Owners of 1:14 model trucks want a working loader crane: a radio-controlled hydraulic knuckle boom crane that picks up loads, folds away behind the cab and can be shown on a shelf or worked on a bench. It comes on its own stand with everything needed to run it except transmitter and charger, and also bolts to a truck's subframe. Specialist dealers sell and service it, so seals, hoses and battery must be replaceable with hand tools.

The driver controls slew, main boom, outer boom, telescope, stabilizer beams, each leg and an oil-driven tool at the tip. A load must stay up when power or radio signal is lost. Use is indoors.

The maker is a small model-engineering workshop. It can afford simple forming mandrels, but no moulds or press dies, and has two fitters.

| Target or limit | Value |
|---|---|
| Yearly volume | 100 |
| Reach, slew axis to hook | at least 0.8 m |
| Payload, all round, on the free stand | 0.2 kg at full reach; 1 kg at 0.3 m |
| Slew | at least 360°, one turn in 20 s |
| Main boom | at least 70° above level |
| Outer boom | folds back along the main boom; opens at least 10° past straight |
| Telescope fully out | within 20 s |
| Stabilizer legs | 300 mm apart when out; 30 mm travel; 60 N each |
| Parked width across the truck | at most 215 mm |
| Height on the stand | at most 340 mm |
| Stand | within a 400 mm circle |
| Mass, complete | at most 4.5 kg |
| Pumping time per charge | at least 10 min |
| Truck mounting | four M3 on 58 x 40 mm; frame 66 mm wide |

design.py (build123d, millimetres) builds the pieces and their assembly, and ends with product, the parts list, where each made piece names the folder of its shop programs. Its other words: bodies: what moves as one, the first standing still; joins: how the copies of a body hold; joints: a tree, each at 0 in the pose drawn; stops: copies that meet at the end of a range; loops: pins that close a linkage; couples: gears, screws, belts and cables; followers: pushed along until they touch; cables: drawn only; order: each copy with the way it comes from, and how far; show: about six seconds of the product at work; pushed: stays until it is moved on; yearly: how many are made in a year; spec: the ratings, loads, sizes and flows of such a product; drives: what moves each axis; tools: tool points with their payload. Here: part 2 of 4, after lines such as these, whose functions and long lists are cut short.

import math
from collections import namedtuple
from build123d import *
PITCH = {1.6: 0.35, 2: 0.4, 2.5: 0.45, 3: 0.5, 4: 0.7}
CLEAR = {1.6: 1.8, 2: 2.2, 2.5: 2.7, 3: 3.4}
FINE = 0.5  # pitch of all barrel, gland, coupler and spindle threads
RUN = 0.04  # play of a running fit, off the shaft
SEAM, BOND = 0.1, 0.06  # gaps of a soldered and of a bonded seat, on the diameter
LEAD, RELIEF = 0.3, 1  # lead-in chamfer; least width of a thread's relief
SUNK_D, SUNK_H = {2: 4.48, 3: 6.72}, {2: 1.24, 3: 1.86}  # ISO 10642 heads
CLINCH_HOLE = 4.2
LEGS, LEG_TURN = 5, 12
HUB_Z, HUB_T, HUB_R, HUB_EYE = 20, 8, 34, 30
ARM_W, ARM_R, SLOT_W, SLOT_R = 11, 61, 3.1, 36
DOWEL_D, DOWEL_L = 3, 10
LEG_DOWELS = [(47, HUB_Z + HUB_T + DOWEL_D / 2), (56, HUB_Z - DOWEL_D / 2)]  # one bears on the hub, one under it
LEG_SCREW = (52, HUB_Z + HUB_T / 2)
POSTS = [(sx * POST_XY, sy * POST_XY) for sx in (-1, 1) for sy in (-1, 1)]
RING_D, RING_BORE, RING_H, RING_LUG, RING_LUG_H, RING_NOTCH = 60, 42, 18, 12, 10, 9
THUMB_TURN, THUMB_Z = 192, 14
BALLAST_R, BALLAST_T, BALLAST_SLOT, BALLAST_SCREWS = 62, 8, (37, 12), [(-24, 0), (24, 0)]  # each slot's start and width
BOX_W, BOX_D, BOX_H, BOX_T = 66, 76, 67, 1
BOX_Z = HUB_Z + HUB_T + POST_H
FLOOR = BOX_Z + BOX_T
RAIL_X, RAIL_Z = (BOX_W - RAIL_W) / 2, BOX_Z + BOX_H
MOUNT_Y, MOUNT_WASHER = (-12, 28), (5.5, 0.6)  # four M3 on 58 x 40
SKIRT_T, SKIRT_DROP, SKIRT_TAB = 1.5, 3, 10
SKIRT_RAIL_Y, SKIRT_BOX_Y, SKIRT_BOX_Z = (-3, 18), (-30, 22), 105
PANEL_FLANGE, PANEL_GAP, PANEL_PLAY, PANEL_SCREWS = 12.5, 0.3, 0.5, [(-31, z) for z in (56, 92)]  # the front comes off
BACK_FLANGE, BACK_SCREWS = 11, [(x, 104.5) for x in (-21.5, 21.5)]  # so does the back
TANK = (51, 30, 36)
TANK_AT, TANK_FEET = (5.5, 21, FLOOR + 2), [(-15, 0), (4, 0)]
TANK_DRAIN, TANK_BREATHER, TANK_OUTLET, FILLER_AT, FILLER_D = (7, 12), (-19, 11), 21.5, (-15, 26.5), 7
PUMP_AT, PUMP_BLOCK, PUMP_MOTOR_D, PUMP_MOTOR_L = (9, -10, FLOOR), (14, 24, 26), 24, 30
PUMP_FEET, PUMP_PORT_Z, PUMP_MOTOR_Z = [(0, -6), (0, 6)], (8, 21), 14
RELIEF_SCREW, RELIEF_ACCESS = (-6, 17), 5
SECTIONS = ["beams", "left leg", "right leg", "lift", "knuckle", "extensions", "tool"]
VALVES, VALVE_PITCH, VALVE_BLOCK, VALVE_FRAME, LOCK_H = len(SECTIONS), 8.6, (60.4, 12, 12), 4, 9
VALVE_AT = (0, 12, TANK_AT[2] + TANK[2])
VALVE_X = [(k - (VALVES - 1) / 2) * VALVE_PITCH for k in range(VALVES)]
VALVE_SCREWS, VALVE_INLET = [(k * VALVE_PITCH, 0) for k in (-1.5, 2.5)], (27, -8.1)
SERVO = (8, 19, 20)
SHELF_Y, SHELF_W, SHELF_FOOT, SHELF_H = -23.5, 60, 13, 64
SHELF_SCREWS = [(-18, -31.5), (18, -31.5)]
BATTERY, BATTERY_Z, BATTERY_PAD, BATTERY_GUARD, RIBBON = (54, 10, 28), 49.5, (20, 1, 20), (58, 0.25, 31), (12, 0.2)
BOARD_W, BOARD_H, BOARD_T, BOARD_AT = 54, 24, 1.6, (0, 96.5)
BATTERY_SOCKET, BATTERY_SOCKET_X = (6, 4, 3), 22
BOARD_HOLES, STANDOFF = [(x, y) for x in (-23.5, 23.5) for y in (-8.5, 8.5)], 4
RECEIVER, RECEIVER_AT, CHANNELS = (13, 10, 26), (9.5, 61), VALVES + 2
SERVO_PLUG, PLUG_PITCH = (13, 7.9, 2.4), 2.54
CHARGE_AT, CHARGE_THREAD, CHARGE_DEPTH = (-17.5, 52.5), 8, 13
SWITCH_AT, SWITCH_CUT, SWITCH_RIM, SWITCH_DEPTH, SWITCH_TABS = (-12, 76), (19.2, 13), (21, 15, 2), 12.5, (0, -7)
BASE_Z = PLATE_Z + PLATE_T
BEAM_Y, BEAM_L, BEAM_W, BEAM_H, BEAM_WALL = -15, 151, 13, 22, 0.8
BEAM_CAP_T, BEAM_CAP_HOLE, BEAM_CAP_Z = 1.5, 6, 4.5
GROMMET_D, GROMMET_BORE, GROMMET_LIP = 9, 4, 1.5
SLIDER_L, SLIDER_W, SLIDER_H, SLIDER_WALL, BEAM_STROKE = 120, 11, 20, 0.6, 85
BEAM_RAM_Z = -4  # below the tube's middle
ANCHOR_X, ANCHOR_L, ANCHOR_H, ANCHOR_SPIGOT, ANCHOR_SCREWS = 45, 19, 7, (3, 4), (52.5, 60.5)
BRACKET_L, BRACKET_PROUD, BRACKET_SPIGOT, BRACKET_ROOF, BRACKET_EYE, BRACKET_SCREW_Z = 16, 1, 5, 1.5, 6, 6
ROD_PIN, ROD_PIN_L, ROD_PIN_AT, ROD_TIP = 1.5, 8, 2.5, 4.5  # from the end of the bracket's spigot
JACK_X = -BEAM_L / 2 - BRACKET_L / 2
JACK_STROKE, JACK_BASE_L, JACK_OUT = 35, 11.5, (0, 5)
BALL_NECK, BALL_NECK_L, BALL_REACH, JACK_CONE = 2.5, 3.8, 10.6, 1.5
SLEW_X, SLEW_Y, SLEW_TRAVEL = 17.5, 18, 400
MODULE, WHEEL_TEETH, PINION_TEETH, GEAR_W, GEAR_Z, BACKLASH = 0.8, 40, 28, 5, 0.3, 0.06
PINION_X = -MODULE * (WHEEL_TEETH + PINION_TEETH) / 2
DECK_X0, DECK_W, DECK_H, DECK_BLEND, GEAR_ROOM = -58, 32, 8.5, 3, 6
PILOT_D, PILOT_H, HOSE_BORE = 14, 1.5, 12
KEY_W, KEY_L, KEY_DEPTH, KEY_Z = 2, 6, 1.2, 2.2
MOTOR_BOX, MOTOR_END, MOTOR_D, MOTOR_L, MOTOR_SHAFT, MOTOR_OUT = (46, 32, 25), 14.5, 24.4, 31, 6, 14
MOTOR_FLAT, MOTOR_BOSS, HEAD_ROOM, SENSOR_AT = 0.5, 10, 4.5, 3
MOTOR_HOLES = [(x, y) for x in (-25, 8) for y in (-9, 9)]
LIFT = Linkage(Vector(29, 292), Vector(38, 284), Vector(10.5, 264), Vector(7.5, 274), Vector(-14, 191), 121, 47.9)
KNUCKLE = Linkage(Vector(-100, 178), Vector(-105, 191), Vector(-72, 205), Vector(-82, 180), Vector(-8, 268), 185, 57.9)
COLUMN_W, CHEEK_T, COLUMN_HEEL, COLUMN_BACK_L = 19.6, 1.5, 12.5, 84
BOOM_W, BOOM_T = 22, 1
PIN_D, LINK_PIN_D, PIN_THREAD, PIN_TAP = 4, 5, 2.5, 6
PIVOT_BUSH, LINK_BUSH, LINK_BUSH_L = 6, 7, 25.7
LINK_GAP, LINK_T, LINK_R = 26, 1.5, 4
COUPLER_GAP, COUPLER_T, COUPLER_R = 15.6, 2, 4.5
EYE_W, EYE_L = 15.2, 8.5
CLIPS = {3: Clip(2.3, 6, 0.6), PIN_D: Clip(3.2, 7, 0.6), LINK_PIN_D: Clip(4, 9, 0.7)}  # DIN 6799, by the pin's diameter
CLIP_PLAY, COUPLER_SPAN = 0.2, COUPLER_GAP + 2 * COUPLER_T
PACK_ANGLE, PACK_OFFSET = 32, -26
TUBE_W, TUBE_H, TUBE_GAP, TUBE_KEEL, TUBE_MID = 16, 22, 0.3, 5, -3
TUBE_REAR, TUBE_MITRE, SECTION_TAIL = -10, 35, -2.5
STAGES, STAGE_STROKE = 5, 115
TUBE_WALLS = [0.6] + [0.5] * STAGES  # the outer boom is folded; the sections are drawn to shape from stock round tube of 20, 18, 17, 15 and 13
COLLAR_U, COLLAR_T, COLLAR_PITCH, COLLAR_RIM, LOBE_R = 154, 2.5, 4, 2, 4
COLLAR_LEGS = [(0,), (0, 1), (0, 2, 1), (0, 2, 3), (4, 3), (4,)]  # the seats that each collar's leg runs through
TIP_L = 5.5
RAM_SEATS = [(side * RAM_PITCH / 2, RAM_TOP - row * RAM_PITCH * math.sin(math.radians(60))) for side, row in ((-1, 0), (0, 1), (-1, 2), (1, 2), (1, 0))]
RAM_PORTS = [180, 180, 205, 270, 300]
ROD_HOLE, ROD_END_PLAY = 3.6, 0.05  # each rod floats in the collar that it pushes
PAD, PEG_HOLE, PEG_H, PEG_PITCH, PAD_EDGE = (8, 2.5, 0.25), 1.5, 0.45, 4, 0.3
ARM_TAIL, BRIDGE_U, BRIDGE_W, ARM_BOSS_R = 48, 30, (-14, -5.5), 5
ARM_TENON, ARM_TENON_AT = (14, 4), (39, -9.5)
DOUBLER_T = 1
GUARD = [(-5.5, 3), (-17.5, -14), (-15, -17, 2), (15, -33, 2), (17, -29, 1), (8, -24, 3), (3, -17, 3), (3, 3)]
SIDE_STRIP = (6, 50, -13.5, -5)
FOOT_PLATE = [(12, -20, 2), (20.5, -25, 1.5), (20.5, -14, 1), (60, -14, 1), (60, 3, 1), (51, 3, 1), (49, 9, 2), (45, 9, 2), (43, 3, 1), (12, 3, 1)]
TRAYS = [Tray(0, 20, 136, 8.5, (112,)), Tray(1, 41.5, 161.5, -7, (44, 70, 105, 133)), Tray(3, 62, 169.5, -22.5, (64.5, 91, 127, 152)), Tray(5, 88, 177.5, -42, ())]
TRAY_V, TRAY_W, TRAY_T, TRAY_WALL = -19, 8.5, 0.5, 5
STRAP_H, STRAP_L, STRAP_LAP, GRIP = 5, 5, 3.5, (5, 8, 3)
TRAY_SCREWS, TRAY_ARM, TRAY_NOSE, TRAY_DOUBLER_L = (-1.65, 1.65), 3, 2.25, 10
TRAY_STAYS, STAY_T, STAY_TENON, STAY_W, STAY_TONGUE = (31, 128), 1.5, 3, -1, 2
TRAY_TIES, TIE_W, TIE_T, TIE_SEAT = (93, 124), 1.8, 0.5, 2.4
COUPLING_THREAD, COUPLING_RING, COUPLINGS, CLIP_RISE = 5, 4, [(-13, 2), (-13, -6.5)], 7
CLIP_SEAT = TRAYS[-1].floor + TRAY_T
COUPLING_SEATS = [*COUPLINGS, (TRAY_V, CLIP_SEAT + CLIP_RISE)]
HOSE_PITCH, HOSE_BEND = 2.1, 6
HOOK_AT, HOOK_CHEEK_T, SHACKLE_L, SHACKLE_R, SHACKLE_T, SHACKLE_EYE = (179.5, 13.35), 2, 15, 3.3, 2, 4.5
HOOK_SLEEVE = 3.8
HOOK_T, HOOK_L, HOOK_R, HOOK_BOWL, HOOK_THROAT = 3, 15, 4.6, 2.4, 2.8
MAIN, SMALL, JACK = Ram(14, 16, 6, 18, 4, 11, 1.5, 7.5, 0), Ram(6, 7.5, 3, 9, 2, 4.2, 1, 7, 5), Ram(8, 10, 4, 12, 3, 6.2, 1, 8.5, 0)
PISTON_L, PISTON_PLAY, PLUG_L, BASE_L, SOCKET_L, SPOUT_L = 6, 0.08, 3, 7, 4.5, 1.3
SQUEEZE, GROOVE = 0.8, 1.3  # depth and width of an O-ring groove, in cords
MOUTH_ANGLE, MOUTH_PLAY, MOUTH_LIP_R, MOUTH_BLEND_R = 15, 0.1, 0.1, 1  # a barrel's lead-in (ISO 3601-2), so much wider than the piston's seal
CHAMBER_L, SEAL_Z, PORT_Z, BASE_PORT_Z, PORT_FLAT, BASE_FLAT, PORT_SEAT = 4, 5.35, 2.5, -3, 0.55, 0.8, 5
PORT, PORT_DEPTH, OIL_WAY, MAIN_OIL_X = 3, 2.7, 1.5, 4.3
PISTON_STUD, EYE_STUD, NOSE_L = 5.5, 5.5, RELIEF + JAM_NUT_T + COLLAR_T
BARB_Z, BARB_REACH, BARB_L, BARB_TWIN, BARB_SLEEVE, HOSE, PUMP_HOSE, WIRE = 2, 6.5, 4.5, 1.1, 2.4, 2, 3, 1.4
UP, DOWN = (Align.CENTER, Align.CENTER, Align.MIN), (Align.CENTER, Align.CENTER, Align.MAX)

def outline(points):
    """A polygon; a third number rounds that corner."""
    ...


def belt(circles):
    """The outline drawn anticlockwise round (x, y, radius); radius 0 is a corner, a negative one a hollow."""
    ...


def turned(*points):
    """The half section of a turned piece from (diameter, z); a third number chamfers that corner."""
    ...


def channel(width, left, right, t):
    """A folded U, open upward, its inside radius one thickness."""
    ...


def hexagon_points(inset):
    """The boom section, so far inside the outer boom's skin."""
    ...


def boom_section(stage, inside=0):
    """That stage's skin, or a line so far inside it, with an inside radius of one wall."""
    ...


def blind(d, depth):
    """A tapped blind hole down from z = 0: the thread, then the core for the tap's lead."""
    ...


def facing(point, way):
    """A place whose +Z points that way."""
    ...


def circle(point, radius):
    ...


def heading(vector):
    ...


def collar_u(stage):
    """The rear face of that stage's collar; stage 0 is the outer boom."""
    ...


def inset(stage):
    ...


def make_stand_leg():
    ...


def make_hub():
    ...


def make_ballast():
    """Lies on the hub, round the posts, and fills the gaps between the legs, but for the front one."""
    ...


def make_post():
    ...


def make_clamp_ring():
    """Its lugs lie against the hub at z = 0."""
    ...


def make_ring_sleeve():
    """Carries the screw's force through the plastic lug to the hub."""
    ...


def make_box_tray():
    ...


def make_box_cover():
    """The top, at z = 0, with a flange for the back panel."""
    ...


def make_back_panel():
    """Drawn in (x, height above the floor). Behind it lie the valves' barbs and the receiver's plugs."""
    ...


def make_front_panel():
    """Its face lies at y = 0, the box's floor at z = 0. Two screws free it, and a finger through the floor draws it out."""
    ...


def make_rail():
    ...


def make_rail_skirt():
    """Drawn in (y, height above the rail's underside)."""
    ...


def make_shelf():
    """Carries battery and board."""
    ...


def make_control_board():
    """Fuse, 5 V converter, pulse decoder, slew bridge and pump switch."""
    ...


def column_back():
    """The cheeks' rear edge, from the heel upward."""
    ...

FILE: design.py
def make_pin(length):
    """Passes through both walls; a screw in each end."""
    d = PIN_D - RUN
    with BuildPart() as pin:
        revolve(turned((0, -length / 2), (d, -length / 2, 0.2), (d, length / 2, 0.2), (0, length / 2)))
        with Locations((0, 0, length / 2), Location((0, 0, -length / 2), (180, 0, 0))):
            add(blind(PIN_THREAD, PIN_TAP), mode=Mode.SUBTRACT)
    return pin.part


def make_boom_pin():
    return make_pin(BOOM_W)


def make_column_pin():
    return make_pin(COLUMN_W)


def make_link_pin():
    """The links sit on its spigots and are screwed against its shoulders."""
    d, spigot, gap, end = LINK_PIN_D - RUN, PIN_D - 0.02, LINK_GAP, LINK_GAP / 2 + LINK_T - 0.1
    with BuildPart() as pin:
        revolve(turned((0, -end), (spigot, -end, 0.2), (spigot, -gap / 2), (d, -gap / 2), (d, gap / 2), (spigot, gap / 2), (spigot, end, 0.2), (0, end)))
        with Locations((0, 0, end), Location((0, 0, -end), (180, 0, 0))):
            add(blind(PIN_THREAD, PIN_TAP), mode=Mode.SUBTRACT)
    return pin.part


def make_clipped_pin(size, span):
    """Goes in from behind, as the pack hides its other end."""
    d, head, clip, half = size - RUN, size + 2, CLIPS[size], span / 2
    groove = half + CLIP_PLAY
    end = groove + clip.t + 0.05
    with BuildPart() as pin:
        revolve(turned((0, -half - 1.2), (head, -half - 1.2, LEAD), (head, -half), (d, -half), (d, groove), (clip.groove, groove), (clip.groove, end), (d, end), (d, end + 1, 0.2), (0, end + 1)))
    return pin.part


def make_knuckle_pin():
    return make_clipped_pin(PIN_D, BOOM_W)


def make_coupler_pin():
    return make_clipped_pin(LINK_PIN_D, COUPLER_SPAN)


# ---- Outer boom and telescope; tubes run along z = u, plates across them lie in (v, w)
def tail_cut():
    """The outer boom's slanted tail as (w, u); it runs square through the flats and their bends."""
    edge, slope = TUBE_H / 2, math.tan(math.radians(TUBE_MITRE))
    low, high = 2 * TUBE_WALLS[0] - edge, edge - TUBE_WALLS[0]
    return [(-edge - 1, TUBE_REAR + low * slope), (low, TUBE_REAR + low * slope), (high, TUBE_REAR + high * slope), (edge + 1, TUBE_REAR + high * slope)]


def section_length(stage):
    return collar_u(stage) + COLLAR_T + TIP_L * (stage == STAGES)


def mouth_pads(stage):
    """On the keel's slopes, inside that stage's mouth; +z points into the wall."""
    corners = [Vector(p) for p in hexagon_points(inset(stage) + TUBE_WALLS[stage])]
    middles = [(corners[k] + corners[k + 1]) / 2 + Vector(0, 0, section_length(stage) - PAD[0] / 2) for k in (2, 4)]
    return [Location(Plane(middle, (0, 0, 1), (side, 1, 0))) for middle, side in zip(middles, (1, -1))]


def tail_pads(stage):
    """On the flat at that stage's tail, close to the side walls."""
    v = TUBE_W / 2 - inset(stage) - 2 * TUBE_WALLS[stage] - PAD_EDGE - PAD[1] / 2
    return [Location(Plane((side * v, inset(stage) - TUBE_H / 2, SECTION_TAIL + PAD[0] / 2), (0, 0, 1), (0, 1, 0))) for side in (-1, 1)]


def make_slide_pad():
    """Its two pegs key it in the tube's wall, and the next tube keeps it there. Pads are picked for thickness, to leave 0.1 of play."""
    with BuildPart() as pad:
        Box(*PAD, align=DOWN)
        with GridLocations(PEG_PITCH, 0, 2, 1):
            Cylinder((PEG_HOLE - 0.1) / 2, PEG_H, align=UP)
    return pad.part


def peg_holes():
    with BuildPart() as holes:
        with GridLocations(PEG_PITCH, 0, 2, 1):
            Cylinder(PEG_HOLE / 2, 2 * max(TUBE_WALLS) + 0.2)
    return holes.part


def make_outer_boom():
    with BuildPart() as tube:
        with BuildSketch(Plane.XY.offset(2 * TUBE_REAR)):
            add(boom_section(0))
            add(boom_section(0, TUBE_WALLS[0]), mode=Mode.SUBTRACT)
        extrude(amount=section_length(0) - 2 * TUBE_REAR)
        extrude(Plane.YZ * outline([*tail_cut(), (TUBE_H, 3 * TUBE_REAR), (-TUBE_H, 3 * TUBE_REAR)]), TUBE_W, both=True, mode=Mode.SUBTRACT)
        with Locations(*mouth_pads(0)):
            add(peg_holes(), mode=Mode.SUBTRACT)
        with Locations(*[(-TUBE_W / 2, STAY_W - TUBE_MID, u) for u in TRAY_STAYS]):
            Box(2, STAY_TENON + SEAM, STAY_T + SEAM, mode=Mode.SUBTRACT)
        with BuildSketch(Plane((TUBE_W / 2, ARM_TENON_AT[1] - TUBE_MID, ARM_TENON_AT[0]), (0, 0, 1), (-1, 0, 0))):
            add(arm_tenon(SEAM))
        extrude(amount=TUBE_WALLS[0], mode=Mode.SUBTRACT)
    return tube.part


def make_section(stage):
    with BuildPart() as tube:
        with BuildSketch(Plane.XY.offset(SECTION_TAIL)):
            add(boom_section(stage))
            add(boom_section(stage, TUBE_WALLS[stage]), mode=Mode.SUBTRACT)
        extrude(amount=section_length(stage) - SECTION_TAIL)
        with Locations(*tail_pads(stage), *(mouth_pads(stage) if stage < STAGES else [])):
            add(peg_holes(), mode=Mode.SUBTRACT)
    return tube.part


def make_collar(stage):
    """Soldered on a mouth: it takes the rod that pushes it, the next cylinder's gland and a hose tray."""
    side, bottom = TUBE_W / 2 - inset(stage), TUBE_MID - TUBE_H / 2 + inset(stage)
    seats = [RAM_SEATS[k] for k in COLLAR_LEGS[stage]]
    leg = [(math.copysign(side + COLLAR_RIM - LOBE_R - 0.5, seats[0][0]), bottom + COLLAR_RIM), *seats]
    tray = next((t for t in TRAYS[1:-1] if t.stage == stage), None)
    with BuildPart() as collar:
        with BuildSketch():
            with Locations((0, TUBE_MID)):
                add(boom_section(stage, -COLLAR_RIM))
            for a, b in zip(leg, leg[1:]):
                add(belt([(*a, LOBE_R), (*b, LOBE_R)]))
            if tray:  # an arm over the tray's back
                seat, edge = tray.floor + DOUBLER_T, TRAY_V - TRAY_W / 2 + 0.5
                add(outline([(edge, seat), (-side, seat), (-side, seat + TRAY_ARM), (edge, seat + TRAY_ARM, 1)]))
            if stage == STAGES:
                add(belt([(*COUPLINGS[0], COUPLING_RING), (*COUPLINGS[1], COUPLING_RING), (-side, TUBE_MID, COUPLING_RING + 1)]))
                half, knee = TRAY_W / 2 - TRAY_T - 0.25, (COUPLINGS[1][0] + 1, COUPLING_SEATS[-1][1] + 2, 2)  # the third coupling's ring stands in the last tray, which hangs from it
                add(belt([(TRAY_V + 0.6 - half, CLIP_SEAT + 0.6, 0.6), (TRAY_V + half - 0.6, CLIP_SEAT + 0.6, 0.6), (*COUPLING_SEATS[-1], half)]))
                add(belt([(knee[0], COUPLINGS[1][1], knee[2]), knee]))
                add(belt([(TRAY_V + 1, *knee[1:]), knee]))
            with Locations((0, TUBE_MID)):
                add(boom_section(stage, -SEAM / 2), mode=Mode.SUBTRACT)
            for seat in RAM_SEATS[stage + 1 :]:  # the later cylinders slide past
                with Locations(seat):
                    Circle(SMALL.gland / 2 + 0.5, mode=Mode.SUBTRACT)
        extrude(amount=COLLAR_T)
        if stage:
            with Locations(RAM_SEATS[stage - 1]):
                Hole(ROD_HOLE / 2)
        with Locations(*([RAM_SEATS[stage]] if stage < STAGES else COUPLING_SEATS)):
            Hole((SMALL.nose if stage < STAGES else COUPLING_THREAD) / 2)
        if tray:
            with Locations(*[facing((TRAY_V + v, tray.floor + DOUBLER_T, COLLAR_T / 2), (0, -1, 0)) for v in TRAY_SCREWS]):
                Hole(1.6 / 2, TRAY_ARM + 0.1)
        if stage == STAGES:
            with Locations(*[facing((TRAY_V + v, CLIP_SEAT, COLLAR_T / 2), (0, -1, 0)) for v in TRAY_SCREWS]):
                add(blind(1.6, 3.05), mode=Mode.SUBTRACT)
    return collar.part


def arm_tenon(gap=0):
    u, w = [(size + gap) / 2 for size in ARM_TENON]
    return outline([(-u, -w, 1), (u, -w, 1), (u, w, 1), (-u, w, 1)])


def knuckle_lug():
    return (KNUCKLE.lug - KNUCKLE.pivot).rotate(Axis.Z, -PACK_ANGLE)


def make_knuckle_arm():
    """In (u, w), in the main boom's plane."""
    (low, high), span = BRIDGE_W, -PACK_OFFSET - TUBE_W / 2
    with BuildPart() as arm:
        extrude(belt([(0, 0, ARM_BOSS_R), circle(knuckle_lug() + Vector(0, -1), ARM_BOSS_R), (BRIDGE_U, low, 0), (ARM_TAIL, low, 0), (ARM_TAIL, high, 0), (BRIDGE_U, high, 0)]), EYE_W / 2, both=True)
        extrude(outline([(BRIDGE_U, low), (ARM_TAIL, low), (ARM_TAIL, high), (BRIDGE_U, high)]), span - DOUBLER_T)
        extrude(Pos(ARM_TENON_AT) * arm_tenon(), span + TUBE_WALLS[0] - SEAM)
        Hole((PIVOT_BUSH + SEAM) / 2)
        with Locations(knuckle_lug()):
            Hole(LINK_PIN_D / 2)
    return arm.part


def make_foot_plate():
    """Spreads the knuckle arm's load over the tube's wall."""
    with BuildPart() as plate:
        extrude(outline(FOOT_PLATE), DOUBLER_T)
        extrude(Pos(ARM_TENON_AT) * arm_tenon(SEAM), DOUBLER_T, mode=Mode.SUBTRACT)
    return plate.part


def make_rear_guard():
    with BuildPart() as guard:
        extrude(outline(GUARD), DOUBLER_T)
    return guard.part


def make_side_strip():
    u0, u1, w0, w1 = SIDE_STRIP
    with BuildPart() as strip:
        extrude(outline([(u0, w0, 1.5), (u1, w0, 1.5), (u1, w1, 1.5), (u0, w1, 1.5)]), DOUBLER_T)
    return strip.part


def tray_screw_u(tray):
    return collar_u(tray.stage) + COLLAR_T / 2


def make_hose_tray(number):
    """Along x = u, its back at z = 0. The first three open away from the keel, which is upward at work."""
    tray = TRAYS[number]
    with BuildPart() as trough:
        extrude(Plane.YZ.offset(tray.rear) * channel(TRAY_W, TRAY_WALL, TRAY_WALL, TRAY_T), tray.front - tray.rear)
        if tray.stage:
            with Locations(*[(tray_screw_u(tray), v) for v in TRAY_SCREWS]):
                Hole(CLEAR[1.6] / 2)
        else:  # notches for the stays
            with Locations(*[(u, -TRAY_W / 2, TRAY_WALL) for u in TRAY_STAYS]):
                Box(STAY_T + SEAM, 4 * TRAY_T, 2 * STAY_TONGUE, mode=Mode.SUBTRACT)
        if tray.stage == STAGES:  # and for the ties, which press the hoses on the floor
            with Locations(*[(u, 0, TIE_SEAT) for u in TRAY_TIES]):
                Box(TIE_W + 0.2, TRAY_W, TRAY_WALL, align=UP, mode=Mode.SUBTRACT)
    return trough.part


def make_hose_strap():
    """Bridges the hoses on a tray's back; its legs lap the tray's walls."""
    with BuildPart() as strap:
        extrude(Plane.YZ * channel(TRAY_W + SEAM + 2 * TRAY_T, STRAP_H + STRAP_LAP, STRAP_H + STRAP_LAP, TRAY_T), STRAP_L / 2, both=True)
    return strap.part


def make_tray_doubler():
    """Stiffens a tray's floor where it is screwed to its collar."""
    with BuildPart() as doubler:
        with Locations((TRAY_NOSE, 0)):
            Box(TRAY_DOUBLER_L, TRAY_W - 4 * TRAY_T, DOUBLER_T, align=(Align.MAX, Align.CENTER, Align.MIN))
        with Locations(*[(0, v) for v in TRAY_SCREWS]):
            Hole(CLEAR[1.6] / 2)
    return doubler.part


def make_tray_stay():
    """In (v, w): a tenon in the outer boom's side, a tongue in the first tray's wall."""
    side, tenon, wall = -TUBE_W / 2, STAY_TENON / 2, TRAY_V + TRAY_W / 2
    rim, top = TRAYS[0].floor - TRAY_WALL, TRAYS[0].floor - 2 * TRAY_T
    with BuildPart() as stay:
        with BuildSketch():
            add(outline([(side, STAY_W - 2 * tenon), (side, STAY_W + 2 * tenon), (wall + 1.5, top, 1), (wall, top), (wall, rim)]))
            with Locations((side, STAY_W)):
                Rectangle(TUBE_WALLS[0] - SEAM, STAY_TENON, align=(Align.MIN, Align.CENTER))
            with Locations((wall, rim)):
                Rectangle(TRAY_T, STAY_TONGUE, align=(Align.MAX, Align.MIN))
        extrude(amount=STAY_T / 2, both=True)
    return stay.part


def make_hook_cheek():
    """About the hook's pivot, in (u, w)."""
    foot, back = TUBE_MID - 5 - HOOK_AT[1], collar_u(STAGES) + COLLAR_T - HOOK_AT[0]
    with BuildPart() as cheek:
        extrude(outline([(back, foot), (back + TIP_L, foot, 1), (3, -3, 3), (3, 3, 3), (back, 3, 3)]), HOOK_CHEEK_T)
        Hole(CLEAR[2.5] / 2)
    return cheek.part


def make_hook_sleeve():
    """The pivot screw clamps the cheeks on it, and the shackle swings round it."""
    with BuildPart() as sleeve:
        Cylinder(HOOK_SLEEVE / 2, TUBE_W - 2 * inset(STAGES))
        Hole(CLEAR[2.5] / 2)
    return sleeve.part


def make_shackle_plate():
    with BuildPart() as plate:
        extrude(belt([(0, 0, SHACKLE_R), (SHACKLE_L, 0, SHACKLE_R)]), SHACKLE_T)
        Hole(SHACKLE_EYE / 2)
        with Locations((SHACKLE_L, 0)):
            Hole(CLEAR[2] / 2)
    return plate.part


def make_hook():
    with BuildPart() as hook:
        with BuildSketch():
            add(belt([(0, 0, 2.5), (7, -5, -3), (HOOK_L, 0, HOOK_R), (7, 5, -3)]))
            with Locations((HOOK_L, 0)):
                Circle(HOOK_BOWL, mode=Mode.SUBTRACT)
            with Locations(Location((HOOK_L, 0), -125) * Pos(HOOK_R, 0)):
                Rectangle(2 * HOOK_R, HOOK_THROAT, mode=Mode.SUBTRACT)
            Circle(CLEAR[2] / 2, mode=Mode.SUBTRACT)
        extrude(amount=HOOK_T / 2, both=True)
    return hook.part


# ---- Cylinders: z along the rod, ports toward +x
def barrel_length(stroke):
    return stroke + PISTON_L + PLUG_L


def make_barrel(ram, stroke):
    """Precision tube; the gland screws on at z = 0, where a cone with rounded edges leads the piston's seal in. A chamfer at the rear takes the base's plug and its solder."""
    rear, spout = -barrel_length(stroke), ram.tube - 2 * LEAD
    mouth = piston_groove(ram)[0] + 2 * ram.cord + MOUTH_PLAY
    throat = -(mouth - ram.bore) / 2 / math.tan(math.radians(MOUTH_ANGLE))
    with BuildPart() as barrel:
        outside = [(ram.tube / 2, rear), (ram.tube / 2, -SPOUT_L - LEAD), (spout / 2, -SPOUT_L), (spout / 2, 0)]
        inside = [(mouth / 2, 0, MOUTH_LIP_R), (ram.bore / 2, throat, MOUTH_BLEND_R), (ram.bore / 2, rear + LEAD), (ram.bore / 2 + LEAD, rear)]
        revolve(Plane.XZ * outline(outside + inside))
    return barrel.part


def port_flat(radius, z):
    """The cut that leaves a seat for a nipple."""
    with BuildPart() as cut:
        with Locations((radius, 0, z)):
            Box(3, 20, PORT_SEAT, align=(Align.MIN, Align.CENTER, Align.CENTER))
    return cut.part


def make_gland(ram):
    core, chamber, groove = ram.tube - FINE, ram.rod + 1, ram.rod + 2 * SQUEEZE
    if ram.nose:  # screwed into its collar until the port points the right way, and locked there by a nut
        front = [(ram.gland, ram.length, LEAD), (ram.nose - 0.7, ram.length), (ram.nose - 0.7, ram.length + RELIEF), (ram.nose, ram.length + RELIEF), (ram.nose, ram.length + NOSE_L, LEAD), (ram.rod, ram.length + NOSE_L)]
    elif ram is JACK:
        front = [(ram.gland, ram.length), (ram.rod + 2, ram.length + JACK_CONE), (ram.rod, ram.length + JACK_CONE)]
    else:
        front = [(ram.gland, ram.length, 0.5), (ram.rod, ram.length)]
    with BuildPart() as gland:
        revolve(turned((ram.tube, -SOCKET_L), (ram.gland, -SOCKET_L, 0.2), *front, (ram.rod, SEAL_Z + GROOVE / 2), (groove, SEAL_Z + GROOVE / 2), (groove, SEAL_Z - GROOVE / 2), (ram.rod, SEAL_Z - GROOVE / 2),
                       (ram.rod, CHAMBER_L), (chamber, CHAMBER_L), (chamber, 0), (core, 0), (core, -0.8), (ram.tube, -0.8)))
        add(port_flat(ram.gland / 2 - PORT_FLAT, PORT_Z), mode=Mode.SUBTRACT)
        with Locations(facing((0, 0, PORT_Z), (1, 0, 0))):
            Cylinder(PORT / 2, ram.gland, align=UP, mode=Mode.SUBTRACT)
    return gland.part


def piston_groove(ram):
    return ram.bore - 2 * SQUEEZE * ram.cord, GROOVE * ram.cord


def make_piston(ram):
    """Its face at z = 0 lies on the rod's shoulder."""
    d, (floor, width), mid = ram.bore - PISTON_PLAY, piston_groove(ram), -PISTON_L / 2
    with BuildPart() as piston:
        revolve(turned((ram.stud, -PISTON_L), (d, -PISTON_L, LEAD), (d, mid - width / 2), (floor, mid - width / 2), (floor, mid + width / 2), (d, mid + width / 2), (d, 0, LEAD), (ram.stud, 0)))
    return piston.part


def stud_relief(ram):
    return ram.stud - 1.5 * PITCH[ram.stud], max(RELIEF, 2 * PITCH[ram.stud])


def piston_end(ram):
    neck, relief = stud_relief(ram)
    return [(0, -PISTON_STUD), (ram.stud, -PISTON_STUD, LEAD), (ram.stud, -relief), (neck, -relief), (neck, 0), (ram.rod - RUN, 0)]


def make_rod(ram, length, stud):
    """From shoulder to shoulder; without a front stud it ends in a ball."""
    d, (neck, relief) = ram.rod - RUN, stud_relief(ram)
    with BuildPart() as rod:
        if stud:
            revolve(turned(*piston_end(ram), (d, length, 0.15), (neck, length), (neck, length + relief), (ram.stud, length + relief), (ram.stud, length + stud, LEAD), (0, length + stud)))
        else:
            revolve(turned(*piston_end(ram), (d, length - BALL_NECK_L), (BALL_NECK, length - BALL_NECK_L), (BALL_NECK, length - 2), (0, length - 2)))
            with Locations((0, 0, length - 1.9)):
                Sphere(1.9)
    return rod.part


def make_extension_rod():
    """A clip on each side of the collar carries push and pull, and leaves the rod free to find its line."""
    d, clip = SMALL.rod - RUN, CLIPS[SMALL.rod]
    grooves = [p for z in ROD_CLIPS for p in ((d, z), (clip.groove, z), (clip.groove, z + clip.t + 0.05), (d, z + clip.t + 0.05))]
    end = grooves[-1][1] + 0.65
    with BuildPart() as rod:
        revolve(turned(*piston_end(SMALL), *grooves, (d, end, 0.15), (0, end)))
    return rod.part


def make_beam_rod():
    """Its tip is cross-pinned in the leg bracket, from outside."""
    d, end = SMALL.rod - RUN, BEAM_ROD + ROD_TIP
    with BuildPart() as rod:
        revolve(turned(*piston_end(SMALL), (d, end, LEAD), (0, end)))
        with Locations(facing((0, 0, BEAM_ROD + ROD_PIN_AT), (0, 1, 0))):
            Hole(ROD_PIN / 2)
    return rod.part


def make_base(ram, anchored=False):
    """Soldered into the barrel, whose end lies at z = 0."""
    plug, seat, (spigot, length) = ram.bore - SEAM, ram.tube / 2 - BASE_FLAT, ANCHOR_SPIGOT
    rear = [(0, -BASE_L - length), (spigot, -BASE_L - length, LEAD), (spigot, -BASE_L)] if anchored else [(0, -BASE_L)]
    with BuildPart() as base:
        revolve(turned(*rear, (ram.tube, -BASE_L, 0.5), (ram.tube, 0), (plug, 0), (plug, PLUG_L, LEAD), (0, PLUG_L)))
        add(port_flat(seat, BASE_PORT_Z), mode=Mode.SUBTRACT)
        with Locations(facing((seat, 0, BASE_PORT_Z), (1, 0, 0))):
            add(blind(PORT, PORT_DEPTH), mode=Mode.SUBTRACT)
        with Locations((MAIN_OIL_X if ram is MAIN else 0, 0, BASE_PORT_Z)):
            Cylinder(OIL_WAY / 2, BASE_L, align=UP, mode=Mode.SUBTRACT)
        if ram is MAIN:
            with Locations(facing((0, 0, BASE_PORT_Z), (0, 1, 0))):
                Hole(PIN_D / 2 + 0.025)
    return base.part


def make_jack_base():
    plug, top = JACK.bore - SEAM, -JACK_BASE_L - BRACKET_ROOF
    with BuildPart() as base:
        revolve(turned((OIL_WAY, top), (BRACKET_EYE - 0.1, top, LEAD), (BRACKET_EYE - 0.1, -JACK_BASE_L), (JACK.tube, -JACK_BASE_L, LEAD), (JACK.tube, 0), (plug, 0), (plug, PLUG_L, LEAD), (OIL_WAY, PLUG_L)))
        with Locations(Location((0, 0, top), (180, 0, 0))):
            add(blind(PORT, PORT_DEPTH), mode=Mode.SUBTRACT)
        with Locations(facing((0, JACK.tube / 2, top + SLIDER_H / 2 - BRACKET_SCREW_Z), (0, 1, 0))):  # takes the tip of the bracket's screw
            Hole(CLEAR[2.5] / 2, 2)
    return base.part


def make_rod_eye():
    with BuildPart() as eye:
        extrude(outline([(-EYE_L, -COUPLER_R), (COUPLER_R, -COUPLER_R, COUPLER_R), (COUPLER_R, COUPLER_R, COUPLER_R), (-EYE_L, COUPLER_R)]), EYE_W / 2, both=True)
        Hole(LINK_PIN_D / 2)
        with Locations(facing((0, 0, 0), (-1, 0, 0))):
            Cylinder(MAIN.stud / 2, EYE_L, align=UP, mode=Mode.SUBTRACT)
    return eye.part


def main_rod_length(linkage):
    return math.floor(((linkage.knee - linkage.base).length + BASE_PORT_Z - PLUG_L - PISTON_L - EYE_L) * 10) / 10


EXTENSION_MOUTH = COLLAR_T - NOSE_L - SMALL.length  # from its collar's rear face
EXTENSION_ROD = STAGE_STROKE - EXTENSION_MOUTH + COLLAR_PITCH  # to the next collar's
ROD_CLIPS = [EXTENSION_ROD - ROD_END_PLAY - CLIPS[SMALL.rod].t - 0.05, EXTENSION_ROD + COLLAR_T + ROD_END_PLAY]
BEAM_MOUTH = ANCHOR_X - BASE_L - barrel_length(BEAM_STROKE)
BEAM_ROD = BEAM_MOUTH + BEAM_STROKE + BEAM_L / 2 - BRACKET_SPIGOT
JACK_ROD = JACK_STROKE + BALL_REACH


# ---- Bought parts
HEADS = {"ISO4762": {1.6: (3, 1.6), 2: (3.8, 2), 3: (5.5, 3)}, "ISO7380": {2.5: (4.7, 1.4), 3: (5.7, 1.65)}}


def make_screw(norm, d, length):
    shank = [(0, -length), (d, -length, 0.12 * d)]
    with BuildPart() as screw:
        if norm == "ISO10642":
            top = 0
            revolve(turned(*shank, (d, -SUNK_H[d]), (SUNK_D[d], 0), (0, 0)))
        elif norm == "ISO4026":
            top = 0
            revolve(turned(*shank, (d, 0), (0, 0)))
        else:
            head, top = HEADS[norm][d]
            crown = [(head, top, 0.08 * d)] if norm == "ISO4762" else [(head, 0.15 * top), (0.91 * head, 0.4 * top), (0.4 * head, top)]
            revolve(turned(*shank, (d, 0), (head, 0), *crown, (0, top)))
        with BuildSketch(Plane.XY.offset(top)):
            RegularPolygon(d * (0.4 if norm == "ISO4762" else 0.26), 6, major_radius=False)
        extrude(amount=-0.4 * d, mode=Mode.SUBTRACT)
    return screw.part


def make_dowel(d, length):
    with BuildPart() as dowel:
        revolve(turned((0, 0), (d, 0, d / 10), (d, length, d / 10), (0, length)))
    return dowel.part


def make_spring_pin():
    with BuildPart() as pin:
        revolve(turned((0.6 * ROD_PIN, -ROD_PIN_L / 2), (ROD_PIN, -ROD_PIN_L / 2, 0.15), (ROD_PIN, ROD_PIN_L / 2, 0.15), (0.6 * ROD_PIN, ROD_PIN_L / 2)))
        Box(ROD_PIN, 0.18, ROD_PIN_L, align=(Align.MIN, Align.CENTER, Align.CENTER), mode=Mode.SUBTRACT)
    return pin.part


def make_nut(d, flats, height, collar=0):
    with BuildPart() as nut:
        with BuildSketch():
            RegularPolygon(flats / 2, 6, major_radius=False)
        extrude(amount=height)
        Cylinder(0.45 * flats, height + collar, align=UP)
        Hole(d / 2)
    return nut.part


def make_clinch_nut(d):
    with BuildPart() as nut:
        revolve(turned((d, -0.9), (CLINCH_HOLE, -0.9), (CLINCH_HOLE, 0), (6.3, 0), (6.3, 1.5), (d, 1.5)))
    return nut.part


def make_washer(d, outer, t):
    with BuildPart() as washer:
        Cylinder(outer / 2, t, align=UP)
        Hole(d / 2 + 0.1)
    return washer.part


def make_e_clip(groove, d, t):
    with BuildPart() as clip:
        with BuildSketch():
            Circle(d / 2)
            Circle(groove / 2, mode=Mode.SUBTRACT)
            Rectangle(d, 0.84 * groove, align=(Align.MIN, Align.CENTER), mode=Mode.SUBTRACT)
        extrude(amount=t)
    return clip.part


def make_standoff():
    with BuildPart() as standoff:
        revolve(turned((2.5, 0), (CLINCH_HOLE, 0), (CLINCH_HOLE, STANDOFF), (2.5, STANDOFF)))
    return standoff.part


def make_thumb_screw():
    with BuildPart() as screw:
        revolve(turned((0, -10), (3, -10, LEAD), (3, 0), (6, 0), (6, 5), (12, 5, LEAD), (12, 7.5, LEAD), (0, 7.5)))
        with Locations((0, 0, 6.25)), PolarLocations(6, 34):
            Box(0.6, 0.6, 2.5, rotation=(0, 0, 45), mode=Mode.SUBTRACT)
    return screw.part


def make_key():
    with BuildPart() as key:
        with BuildSketch():
            SlotOverall(KEY_L, KEY_W, rotation=90)
        extrude(amount=KEY_W)
    return key.part


def make_o_ring(bore, cord):
    with BuildPart() as ring:
        Torus((bore + cord) / 2, cord / 2)
    return ring.part


def make_nipple(barbs):
    """Swivel nipple, M3, with a sleeve over each hose's end; barbs: (across, way along x)."""
    with BuildPart() as nipple:
        revolve(turned((0, -2), (PORT, -2, 0.2), (PORT, 0), (4.5, 0), (4.5, 3.4, 0.2), (0, 3.4)))
        with BuildSketch(Plane.XY.offset(3.4)):
            RegularPolygon(1.75, 6, major_radius=False)
        extrude(amount=1.5)
        ways = [facing((0, y, BARB_Z), (way, 0, 0)) for y, way in barbs]
        with Locations(*ways):
            Cylinder(0.7, BARB_REACH, align=UP)
            Cylinder(BARB_SLEEVE / 2, BARB_REACH - 1, align=UP)
            Cylinder(0.4, BARB_REACH, align=UP, mode=Mode.SUBTRACT)
        with Locations((0, 0, BARB_Z + 0.6)):
            Cylinder(0.9, 5, align=DOWN, mode=Mode.SUBTRACT)
    return nipple.part


def make_barb(hose=HOSE):
    """Along +z, with the sleeve that clamps the hose's end on it."""
    sleeve, barb = hose + BARB_SLEEVE - HOSE, 0.7 * hose
    with BuildPart() as fitting:
        revolve(turned((0, 0), (sleeve, 0), (sleeve, BARB_L - 1), (barb, BARB_L - 1), (barb, BARB_L), (0, BARB_L)))
    return fitting.part


def make_straight_nipple():
    with BuildPart() as nipple:
        revolve(turned((0, -2), (PORT, -2, 0.2), (PORT, 0), (0, 0)))
        with BuildSketch():
            RegularPolygon(2, 6, major_radius=False)
        extrude(amount=BARB_Z)
        with Locations((0, 0, BARB_Z)):
            add(make_barb())
        Hole(0.4)
    return nipple.part


def make_coupling():
    """Self-sealing tool coupling; its shoulder lies at z = 0, and a nipple screws into its rear end."""
    with BuildPart() as coupling:
        revolve(turned((PORT, 0), (PORT, -COLLAR_T), (COUPLING_THREAD, -COLLAR_T), (COUPLING_THREAD, 0), (5.8, 0), (5.8, 4, LEAD), (4.4, 4), (4.4, 5.5), (5.2, 5.5, LEAD),
                       (5.2, 13, 0.7), (2.5, 13), (2.5, 9), (0.8, 9), (0.8, 0)))
    return coupling.part


def make_grommet():
    """In the beam's cap, which lies on z = 0."""
    hole, t, lip = BEAM_CAP_HOLE, BEAM_CAP_T, GROMMET_LIP
    with BuildPart() as grommet:
        revolve(turned((GROMMET_BORE, -lip), (GROMMET_D, -lip, 0.6), (GROMMET_D, 0), (hole, 0), (hole, t), (GROMMET_D, t), (GROMMET_D, t + lip, 0.6), (GROMMET_BORE, t + lip)))
    return grommet.part


def make_hose_bush():
    """Lines an end of the spindle's bore."""
    with BuildPart() as bush:
        revolve(turned((HOSE_BORE - 1.4, -5), (HOSE_BORE - BOND, -5, LEAD), (HOSE_BORE - BOND, 0), (HOSE_BORE + 1.5, 0), (HOSE_BORE + 1.5, 1), (HOSE_BORE - 1.4, 1, 0.6)))
    return bush.part


def make_hose_grip():
    """Stuck under a strap, it presses the hoses on the tray's back."""
    with BuildPart() as grip:
        Box(*GRIP, align=UP)
    return grip.part


def make_tray_tie():
    with BuildPart() as tie:
        with BuildSketch(Plane.YZ):
            with Locations((0, TIE_SEAT / 2)):
                RectangleRounded(TRAY_W + 2 * TIE_T, TIE_SEAT + 2 * TIE_T, TIE_T)
                Rectangle(TRAY_W, TIE_SEAT, mode=Mode.SUBTRACT)
        extrude(amount=TIE_W / 2, both=True)
        Box(2.6, 2.6, 1.8, align=DOWN)
    return tie.part

def make_hose_tie():
    with BuildPart() as tie:
        with BuildSketch():
            SlotOverall(3 * HOSE_PITCH + 1.2, HOSE + 1.3)
            SlotOverall(3 * HOSE_PITCH + 0.2, HOSE + 0.3, mode=Mode.SUBTRACT)
        extrude(amount=TIE_W / 2, both=True)
    return tie.part


def make_slew_gearbox():
    """Its mounting face lies at z = 0, the shaft toward +z, the motor toward -x."""
    with BuildPart() as gearbox:
        with Locations((MOTOR_END - MOTOR_BOX[0] / 2, 0, 0)):
            Box(*MOTOR_BOX, align=DOWN)
        fillet(gearbox.edges().filter_by(Axis.Z), 3)
        Cylinder(MOTOR_BOSS / 2, 0.8, align=UP)
        Hole(MOTOR_SHAFT / 2 + 0.05)
        with Locations(*MOTOR_HOLES):
            Hole(3 / 2, 5)
    return gearbox.part


def make_can_motor(d, length):
    """A brushed motor from its flange at x = 0 toward -x, with its rear bearing and two tags."""
    with BuildPart() as motor:
        with Locations(facing((0, 0, 0), (-1, 0, 0))):
            Cylinder(d / 2, length, align=UP)
        fillet(motor.faces().sort_by(Axis.X)[0].edges(), 1.5)
        with Locations(facing((-length, 0, 0), (-1, 0, 0))):
            Cylinder(d / 5, 2.4, align=UP)
        with Locations(*[(-length, s * d / 3, 0) for s in (-1, 1)]):
            Box(3, 0.5, 2.8, align=(Align.MAX, Align.CENTER, Align.CENTER))
    return motor.part


def make_slew_motor():
    """With the Hall sensor's board and magnet on its rear end."""
    with BuildPart() as motor:
        add(make_can_motor(MOTOR_D, MOTOR_L))
        with Locations(facing((-MOTOR_L - SENSOR_AT, 0, 0), (-1, 0, 0))):
            Cylinder(MOTOR_D / 2 - 1, 1.2, align=UP)
            Cylinder(6, 5, align=UP)
    return motor.part


def make_slew_shaft():
    with BuildPart() as shaft:
        revolve(turned((0, -MOTOR_BOX[2]), (MOTOR_SHAFT, -MOTOR_BOX[2], 0.4), (MOTOR_SHAFT, MOTOR_OUT, 0.4), (0, MOTOR_OUT)))
        with Locations((MOTOR_SHAFT - MOTOR_FLAT, 0, MOTOR_OUT)):
            Box(MOTOR_SHAFT, MOTOR_SHAFT, 11, align=DOWN, mode=Mode.SUBTRACT)
    return shaft.part


def make_oil_tank():
    with BuildPart() as tank:
        Box(*TANK, align=UP)
        fillet(tank.edges().filter_by(Axis.Z), 2)
        with Locations((0, 0, 1.2)):
            Box(TANK[0] - 2.4, TANK[1] - 2.4, TANK[2] - 6, align=UP, mode=Mode.SUBTRACT)
        with Locations(*[(x, y, -2) for x, y in TANK_FEET]):
            Cylinder(3.5, 8, align=UP)
            Cylinder(3 / 2, 6, align=UP, mode=Mode.SUBTRACT)
        with Locations((*TANK_BREATHER, TANK[2])):
            Cylinder(2.5, 2, align=UP)
        with Locations(facing((FILLER_AT[0], TANK[1] / 2, FILLER_AT[1]), (0, 1, 0))):  # filler and level plug
            Cylinder(FILLER_D / 2, 0.7, align=UP)
        with Locations((*TANK_DRAIN, TANK[2])):  # the tool's leak oil comes back here
            add(make_barb())
        with Locations((0, VALVE_AT[1] - TANK_AT[1], TANK[2] - 4)):  # return filter, under the valve bank's drain
            Cylinder(4, 20, align=DOWN)
            Hole(1.25, 20)
        with Locations(*[(VALVE_AT[0] + x - TANK_AT[0], VALVE_AT[1] - TANK_AT[1], TANK[2]) for x, _ in VALVE_SCREWS]):
            Hole(3 / 2, 4.4)
        with Locations(facing((TANK_OUTLET, -TANK[1] / 2, FLOOR + PUMP_PORT_Z[0] - TANK_AT[2]), (0, -1, 0))):
            add(make_barb(PUMP_HOSE))
            Hole(0.75, BARB_L)
    return tank.part


def make_pump():
    with BuildPart() as pump:
        Box(*PUMP_BLOCK, align=UP)
        chamfer(pump.edges().filter_by(Axis.X), 1.5)
        with Locations(*PUMP_FEET):
            Hole(3 / 2, 6)
        with Locations(*[facing((PUMP_BLOCK[0] / 2, 3, z), (1, 0, 0)) for z in PUMP_PORT_Z]):  # M5 nipples
            Cylinder(2.8, 1, align=UP)
            add(make_barb(PUMP_HOSE))
            Hole(0.75, BARB_L)
        with Locations(facing((PUMP_BLOCK[0] / 2, *RELIEF_SCREW), (1, 0, 0))):  # screw of the relief valve
            Cylinder(3, 2.5, align=UP)
        with Locations((-PUMP_BLOCK[0] / 2, 0, PUMP_MOTOR_Z)):
            add(make_can_motor(PUMP_MOTOR_D, PUMP_MOTOR_L))
    return pump.part


def valve_ports(section):
    """The feet of its two work ports' barbs, from the bank's origin; the beams share theirs through twin barbs."""
    return [Vector(VALVE_X[SECTIONS.index(section)] + dx, VALVE_BLOCK[1] / 2, z) for z in (3, 9) for dx in ((-1.5, 1.5) if section == "beams" else (0,))]


def make_valve_bank():
    with BuildPart() as bank:
        Box(*VALVE_BLOCK, align=UP)
        with Locations((0, -VALVE_BLOCK[1] / 2, 0)):  # servo frame
            Box(VALVE_BLOCK[0], VALVE_FRAME, VALVE_BLOCK[2], align=(Align.CENTER, Align.MAX, Align.MIN))
        with Locations(*[facing(foot, (0, 1, 0)) for section in SECTIONS for foot in valve_ports(section)]):
            add(make_barb())
        with Locations(facing((*VALVE_INLET, 0), (0, 0, -1))):  # pressure port
            add(make_barb(PUMP_HOSE))
        with Locations(*VALVE_SCREWS):
            Hole(CLEAR[3] / 2)
    return bank.part


def make_lock_valves():
    """On the bank, between its rotors and its work ports: oil leaves a cylinder only while the pump presses on the other line."""
    with BuildPart() as block:
        Box(*VALVE_BLOCK[:2], LOCK_H, align=UP)
        with BuildSketch(Plane.XY.offset(LOCK_H)):  # the check valves' caps
            with Locations(*[(x, y) for x in VALVE_X for y in (-3.5, 3.5)]):
                RegularPolygon(2, 6, major_radius=False)
        extrude(amount=1.2)
        with Locations(*VALVE_SCREWS):
            Hole(CLEAR[3] / 2)
    return block.part


def make_valve_servo():
    """On its output's axis, which points to +y."""
    with BuildPart() as servo:
        with Locations((0, 0, 5)):
            Box(*SERVO, align=(Align.CENTER, Align.MAX, Align.CENTER))
        fillet(servo.edges().filter_by(Axis.Y), 1)
        with Locations((0, -3, 5)):
            Box(SERVO[0] - 2, 1, SERVO[2] + 6)
    return servo.part


def make_pack(size):
    """A flat unit, its back at y = 0."""
    with BuildPart() as pack:
        Box(*size, align=(Align.CENTER, Align.MAX, Align.CENTER))
        fillet(pack.edges().filter_by(Axis.Y), 2)
    return pack.part


def make_battery():
    with BuildPart() as battery:
        add(make_pack(BATTERY))
        with Locations((BATTERY_SOCKET_X, -BATTERY[1] / 2, BATTERY[2] / 2)):
            Box(*BATTERY_SOCKET, align=UP)
    return battery.part


def make_pull_ribbon():
    """Stuck round the battery's left end; its free end peels the battery off its pad."""
    (width, t), left, depth = RIBBON, -BATTERY[0] / 2, BATTERY[1]
    with BuildPart() as ribbon:
        extrude(outline([(left + 14, 0), (left + 14, t), (left - t, t), (left - t, -depth - t), (left + 30, -depth - t), (left + 30, -depth), (left, -depth), (left, 0)]), width / 2, both=True)
    return ribbon.part


def receiver_plug(channel):
    """Where the lead leaves that channel's plug."""
    return Vector(RECEIVER[0] / 2 + SERVO_PLUG[0], -RECEIVER[1] / 2, ((CHANNELS - 1) / 2 - channel) * PLUG_PITCH)


def make_receiver():
    """With the leads' plugs on the pins at its end."""
    with BuildPart() as receiver:
        add(make_pack(RECEIVER))
        with Locations(*[receiver_plug(k) + Vector(-SERVO_PLUG[0] - 2, 0, 0) for k in range(CHANNELS)]):
            Box(SERVO_PLUG[0] + 2, *SERVO_PLUG[1:], align=(Align.MIN, Align.CENTER, Align.CENTER))
    return receiver.part


def make_charge_socket():
    with BuildPart() as socket:
        revolve(turned((0, -CHARGE_DEPTH), (6.5, -CHARGE_DEPTH), (6.5, -8), (CHARGE_THREAD, -8), (CHARGE_THREAD, 0), (10, 0), (10, 2), (5.7, 2), (5.7, -7), (2, -7), (2, 0.5), (0, 0.5)))
    return socket.part


def make_switch():
    with BuildPart() as switch:
        Box(*SWITCH_RIM, align=UP)
        fillet(switch.edges().filter_by(Axis.Z), 1)
        Box(SWITCH_CUT[0] - 0.3, SWITCH_CUT[1] - 0.3, SWITCH_DEPTH, align=DOWN)
        extrude(Plane.XZ * outline([(-8, 1), (8, 1), (7.3, 4.8), (0, 2.3), (-8, 2.2)]), SWITCH_CUT[1] / 2 - 1, both=True)
        with Locations(*[(s * (SWITCH_CUT[0] / 2 - 0.2), 0, -BOX_T) for s in (-1, 1)]):  # snap catches
            Box(1.2, 5.7, 3, align=DOWN)
        with Locations(*[(x, 0, -SWITCH_DEPTH) for x in SWITCH_TABS]):
            Box(0.8, 4.8, 7.5, align=DOWN)
    return switch.part


# ---- Places
def crane(point, y=0, angle=0):
    return Pos(SLEW_X + point.X, SLEW_Y + y, point.Y) * Rot(90, 0, 0) * Rot(0, 0, angle)


def pair(point, gap, t, angle=0):
    """Two plates, that far apart; the near one first."""
    return [crane(point, y, angle) for y in (-gap / 2, gap / 2 + t)]


def both_ends(point, width):
    return [crane(point, -width / 2), crane(point, width / 2) * FLIP]


def across(u, v=0, w=0, turn=0):
    """Across the pack: x = v, y = w, z along it."""
    return PACK * Pos(u, v, w) * Location(Plane.YZ) * Rot(0, 0, turn)


def along_pack(u, v, w, angle=0):
    return PACK * Pos(u, v, w) * Rot(90, 0, 0) * Rot(0, 0, angle)


class Fitted(namedtuple("Fitted", "ram stroke mouth out swing", defaults=(0, 0))):
    """A cylinder at its place, its piston that far out, its base nipple swung that far from pointing back."""

    @property
    def base(self):
        return self.mouth * Pos(0, 0, -barrel_length(self.stroke))

    @property
    def piston(self):
        return self.mouth * Pos(0, 0, self.out - self.stroke)

    @property
    def gland_port(self):
        return self.mouth * Pos(self.ram.gland / 2 - PORT_FLAT, 0, PORT_Z) * Rot(0, 90, 0)

    @property
    def base_port(self):
        if self.ram is JACK:
            return self.base * Pos(0, 0, -JACK_BASE_L - BRACKET_ROOF) * FLIP
        return self.base * Pos(self.ram.tube / 2 - BASE_FLAT, 0, BASE_PORT_Z) * Rot(0, 90, 0) * Rot(0, 0, self.swing)


def main_ram(linkage, swing):
    reach = linkage.knee - linkage.base
    mouth = barrel_length(linkage.stroke) - BASE_PORT_Z
    out = reach.length - mouth - EYE_L - main_rod_length(linkage) + linkage.stroke
    return Fitted(MAIN, linkage.stroke, crane(linkage.base, 0, heading(reach)) * Pos(mouth, 0, 0) * Location(Plane((0, 0, 0), (0, -1, 0), (1, 0, 0))), out, swing)


FLIP = Rot(180, 0, 0)
SLEW = Pos(SLEW_X, SLEW_Y, BASE_Z)
PACK = Pos(SLEW_X + KNUCKLE.pivot.X, SLEW_Y + PACK_OFFSET, KNUCKLE.pivot.Y) * Rot(0, -PACK_ANGLE, 0)
PINION = SLEW * Pos(PINION_X, 0, 0) * Rot(0, 0, 180 / PINION_TEETH)
GEARBOX = SLEW * Pos(PINION_X, 0, DECK_H) * FLIP
STAND = [Rot(0, 0, LEG_TURN + k * 360 / LEGS) * Rot(90, 0, 0) for k in range(LEGS)]
BEAMS = [Pos(0, BEAM_Y, BASE_Z + BEAM_H / 2) * Rot(0, 0, turn) * Pos(0, -BEAM_W / 2, 0) for turn in (0, 180)]  # left, right
PUMP, VALVE = Pos(*PUMP_AT), Pos(*VALVE_AT)
SERVOS = [VALVE * Pos(x, -VALVE_BLOCK[1] / 2 - VALVE_FRAME, VALVE_BLOCK[2] / 2) for x in VALVE_X]
BOARD = Pos(BOARD_AT[0], SHELF_Y - STANDOFF, BOARD_AT[1]) * Rot(90, 0, 0)
SWITCH = Pos(BOX_W / 2, *SWITCH_AT) * Location(Plane.YZ)
CHARGE = Pos(BOX_W / 2, *CHARGE_AT) * Location(Plane.YZ)
RADIO = Pos(BOX_T - BOX_W / 2, *RECEIVER_AT) * Rot(0, 0, 90)
PANEL_FACES = [*[facing((BOX_W / 2, *at), (1, 0, 0)) for at in PANEL_SCREWS], *[facing((x, BOX_D / 2, z), (0, 1, 0)) for x, z in BACK_SCREWS]]
CELL = Pos(0, SHELF_Y - BOX_T - BATTERY_GUARD[1] - BATTERY_PAD[1], BATTERY_Z + BATTERY[2] / 2)
SIDES = (-1, 1)
MOUNTS = [Pos(s * RAIL_X, y, RAIL_Z - BOX_T) * FLIP for s in SIDES for y in MOUNT_Y]
SHACKLE_AT = (HOOK_AT[0] - SHACKLE_L, HOOK_AT[1])
TIP_HALF = TUBE_W / 2 - inset(STAGES)
COUPLING_PLACES = [across(collar_u(STAGES) + COLLAR_T, v, w) for v, w in COUPLING_SEATS]
COUPLING_PORTS = [place * Pos(0, 0, -COLLAR_T) * Rot(0, 0, turn) * FLIP for place, turn in zip(COUPLING_PLACES, (300, 270, 0))]
COLUMN_BACK = crane(Vector()) * column_back() * Rot(-90, 0, 0)
TRAY_PLACES = [PACK * Pos(0, TRAY_V, tray.floor) * (Pos() if tray.stage == STAGES else FLIP) for tray in TRAYS]
STRAP_PLACES = [place * Pos(u, 0, -STRAP_H) for tray, place in zip(TRAYS, TRAY_PLACES) for u in tray.straps]

MAINS = [main_ram(LIFT, 180), main_ram(KNUCKLE, 0)]
EXTENSIONS = [Fitted(SMALL, STAGE_STROKE, across(collar_u(k) + EXTENSION_MOUTH, *RAM_SEATS[k], RAM_PORTS[k]), 0, 180) for k in range(STAGES)]
BEAM_RAMS = [Fitted(SMALL, BEAM_STROKE, beam * Location(Plane((BEAM_MOUTH, 0, BEAM_RAM_Z), (0, 0, 1), (-1, 0, 0)))) for beam in BEAMS]
JACK_MOUTH = SLIDER_H / 2 - BRACKET_ROOF - JACK_BASE_L - barrel_length(JACK_STROKE)
JACKS = [Fitted(JACK, JACK_STROKE, beam * Pos(JACK_X, 0, JACK_MOUTH) * FLIP, out) for beam, out in zip(BEAMS, JACK_OUT)]
SMALLS = EXTENSIONS + BEAM_RAMS
SINGLE_PORTS = [port for ram in (*MAINS, EXTENSIONS[-1], *BEAM_RAMS, *JACKS) for port in (ram.base_port, ram.gland_port)] + COUPLING_PORTS[:2]
TWIN_PORTS = [EXTENSIONS[0].gland_port, *[port for ram in EXTENSIONS[1:-1] for port in (ram.base_port, ram.gland_port)]]
LINK_PINS = [LIFT.anchor, LIFT.knee, KNUCKLE.anchor, KNUCKLE.knee]
PIN_ENDS = [end for point, width in ((LIFT.base, COLUMN_W), (LIFT.pivot, BOOM_W), (LIFT.lug, BOOM_W), *[(p, LINK_GAP + 2 * LINK_T) for p in LINK_PINS], (KNUCKLE.base, BOOM_W)) for end in both_ends(point, width)]


def tray_screws(number):
    """From inside the tray; the last tray's from outside."""
    seat = Pos(0, 0, -DOUBLER_T) * FLIP if TRAYS[number].stage == STAGES else Pos(0, 0, TRAY_T)
    return [TRAY_PLACES[number] * Pos(tray_screw_u(TRAYS[number]), v) * seat for v in TRAY_SCREWS]


if __name__ == "__main__":
    button = lambda d, length: make_screw("ISO7380", d, length)
    cap = lambda d, length: make_screw("ISO4762", d, length)
    sunk = lambda d, length: make_screw("ISO10642", d, length)
    many = lambda piece, places: [place * piece for place in places]
    assembly = Compound(children=[
        Pos(0, 0, HUB_Z) * make_hub(),  # Hub-1
        *many(make_stand_leg(), STAND),  # Stand leg
        *many(make_dowel(DOWEL_D, DOWEL_L), [leg * Pos(*at, -DOWEL_L / 2) for leg in STAND for at in LEG_DOWELS]),  # Leg dowel
        *many(button(3, 10), [leg * Pos(*LEG_SCREW, ARM_W / 2) for leg in STAND]),  # Leg screw
        Pos(0, 0, HUB_Z + HUB_T) * make_ballast(),  # Ballast-1
        *many(button(3, 12), [Pos(x, y, HUB_Z + HUB_T + BALLAST_T) for x, y in BALLAST_SCREWS]),  # Ballast screw
        *many(make_post(), [Pos(x, y, HUB_Z + HUB_T) for x, y in POSTS]),  # Post
        Pos(0, 0, HUB_Z) * make_clamp_ring(),  # Clamp ring-1
        *many(make_ring_sleeve(), [Pos(x, y, HUB_Z) for x, y in POSTS]),  # Ring sleeve
        *many(cap(3, 25), [Pos(x, y, HUB_Z - RING_LUG_H) * FLIP for x, y in POSTS]),  # Ring screw
        Rot(0, 0, THUMB_TURN) * facing((RING_D / 2, 0, THUMB_Z), (1, 0, 0)) * make_thumb_screw(),  # Thumb screw-1
        Pos(0, 0, BOX_Z) * make_box_tray(),  # Box tray-1
        Pos(0, 0, RAIL_Z) * make_box_cover(),  # Box cover-1
        Pos(PANEL_PLAY / 2, -BOX_D / 2, FLOOR) * make_front_panel(),  # Front panel-1
        Pos(0, BOX_D / 2, 0) * Location(Plane.XZ) * make_back_panel(),  # Back panel-1
        *many(make_clinch_nut(2.5), [facing((s * (BOX_W / 2 - BOX_T), y, SKIRT_BOX_Z), (-s, 0, 0)) for s in SIDES for y in SKIRT_BOX_Y]),  # Wall nut
        *many(make_clinch_nut(2.5), [face * Pos(0, 0, -2 * BOX_T) * FLIP for face in PANEL_FACES]),  # Panel nut
        *many(button(3, 6), [Pos(x, y, FLOOR) for x, y in POSTS]),  # Floor screw
        Pos(*TANK_AT) * make_oil_tank(),  # Oil tank-1
        PUMP * make_pump(),  # Pump-1
        *many(button(3, 6), [Pos(at[0] + x, at[1] + y, BOX_Z) * FLIP for at, feet in ((TANK_AT, TANK_FEET), (PUMP_AT, PUMP_FEET)) for x, y in feet]),  # Unit screw
        VALVE * make_valve_bank(),  # Valve bank-1
        *many(make_valve_servo(), SERVOS),  # Valve servo
        VALVE * Pos(0, 0, VALVE_BLOCK[2]) * make_lock_valves(),  # Lock valves-1
        *many(cap(3, 25), [VALVE * Pos(x, y, VALVE_BLOCK[2] + LOCK_H) for x, y in VALVE_SCREWS]),  # Valve screw
        Pos(0, SHELF_Y, FLOOR) * make_shelf(),  # Shelf-1
        *many(make_clinch_nut(3), [Pos(x, y, FLOOR + BOX_T) for x, y in SHELF_SCREWS]),  # Shelf nut
        *many(button(3, 4), [Pos(x, y, BOX_Z) * FLIP for x, y in SHELF_SCREWS]),  # Shelf screw
        *many(make_standoff(), [BOARD * Pos(x, y, -STANDOFF) for x, y in BOARD_HOLES]),  # Standoff
        BOARD * make_control_board(),  # Control board-1
        *many(button(2.5, 5), [BOARD * Pos(x, y, BOARD_T) for x, y in BOARD_HOLES]),  # Board screw
        CELL * Pos(0, BATTERY_PAD[1], 0) * make_pack(BATTERY_PAD),  # Battery pad-1
        CELL * make_battery(),  # Battery-1
        CELL * make_pull_ribbon(),  # Pull ribbon-1
        *many(make_pack(BATTERY_GUARD), [Pos(0, y, CELL.position.Z) for y in (BOX_T + BATTERY_GUARD[1] - BOX_D / 2, SHELF_Y - BOX_T)]),  # Battery guard
        RADIO * make_receiver(),  # Receiver-1
        SWITCH * make_switch(),  # Main switch-1
        CHARGE * make_charge_socket(),  # Charge socket-1
        CHARGE * Pos(0, 0, -BOX_T) * Rot(180, 0, 90) * make_nut(CHARGE_THREAD, 10, 2),  # Socket nut-1
        *many(make_rail(), [Pos(s * RAIL_X, 0, RAIL_Z) for s in SIDES]),  # Rail
        *many(make_washer(3, *MOUNT_WASHER), MOUNTS),  # Rail washer
        *many(cap(3, 20), [mount * Pos(0, 0, MOUNT_WASHER[1]) for mount in MOUNTS]),  # Rail screw
        *many(make_rail_skirt(), [Pos(x, 0, RAIL_Z) * Location(Plane.YZ) for x in (-BOX_W / 2 - SKIRT_T, BOX_W / 2)]),  # Rail skirt
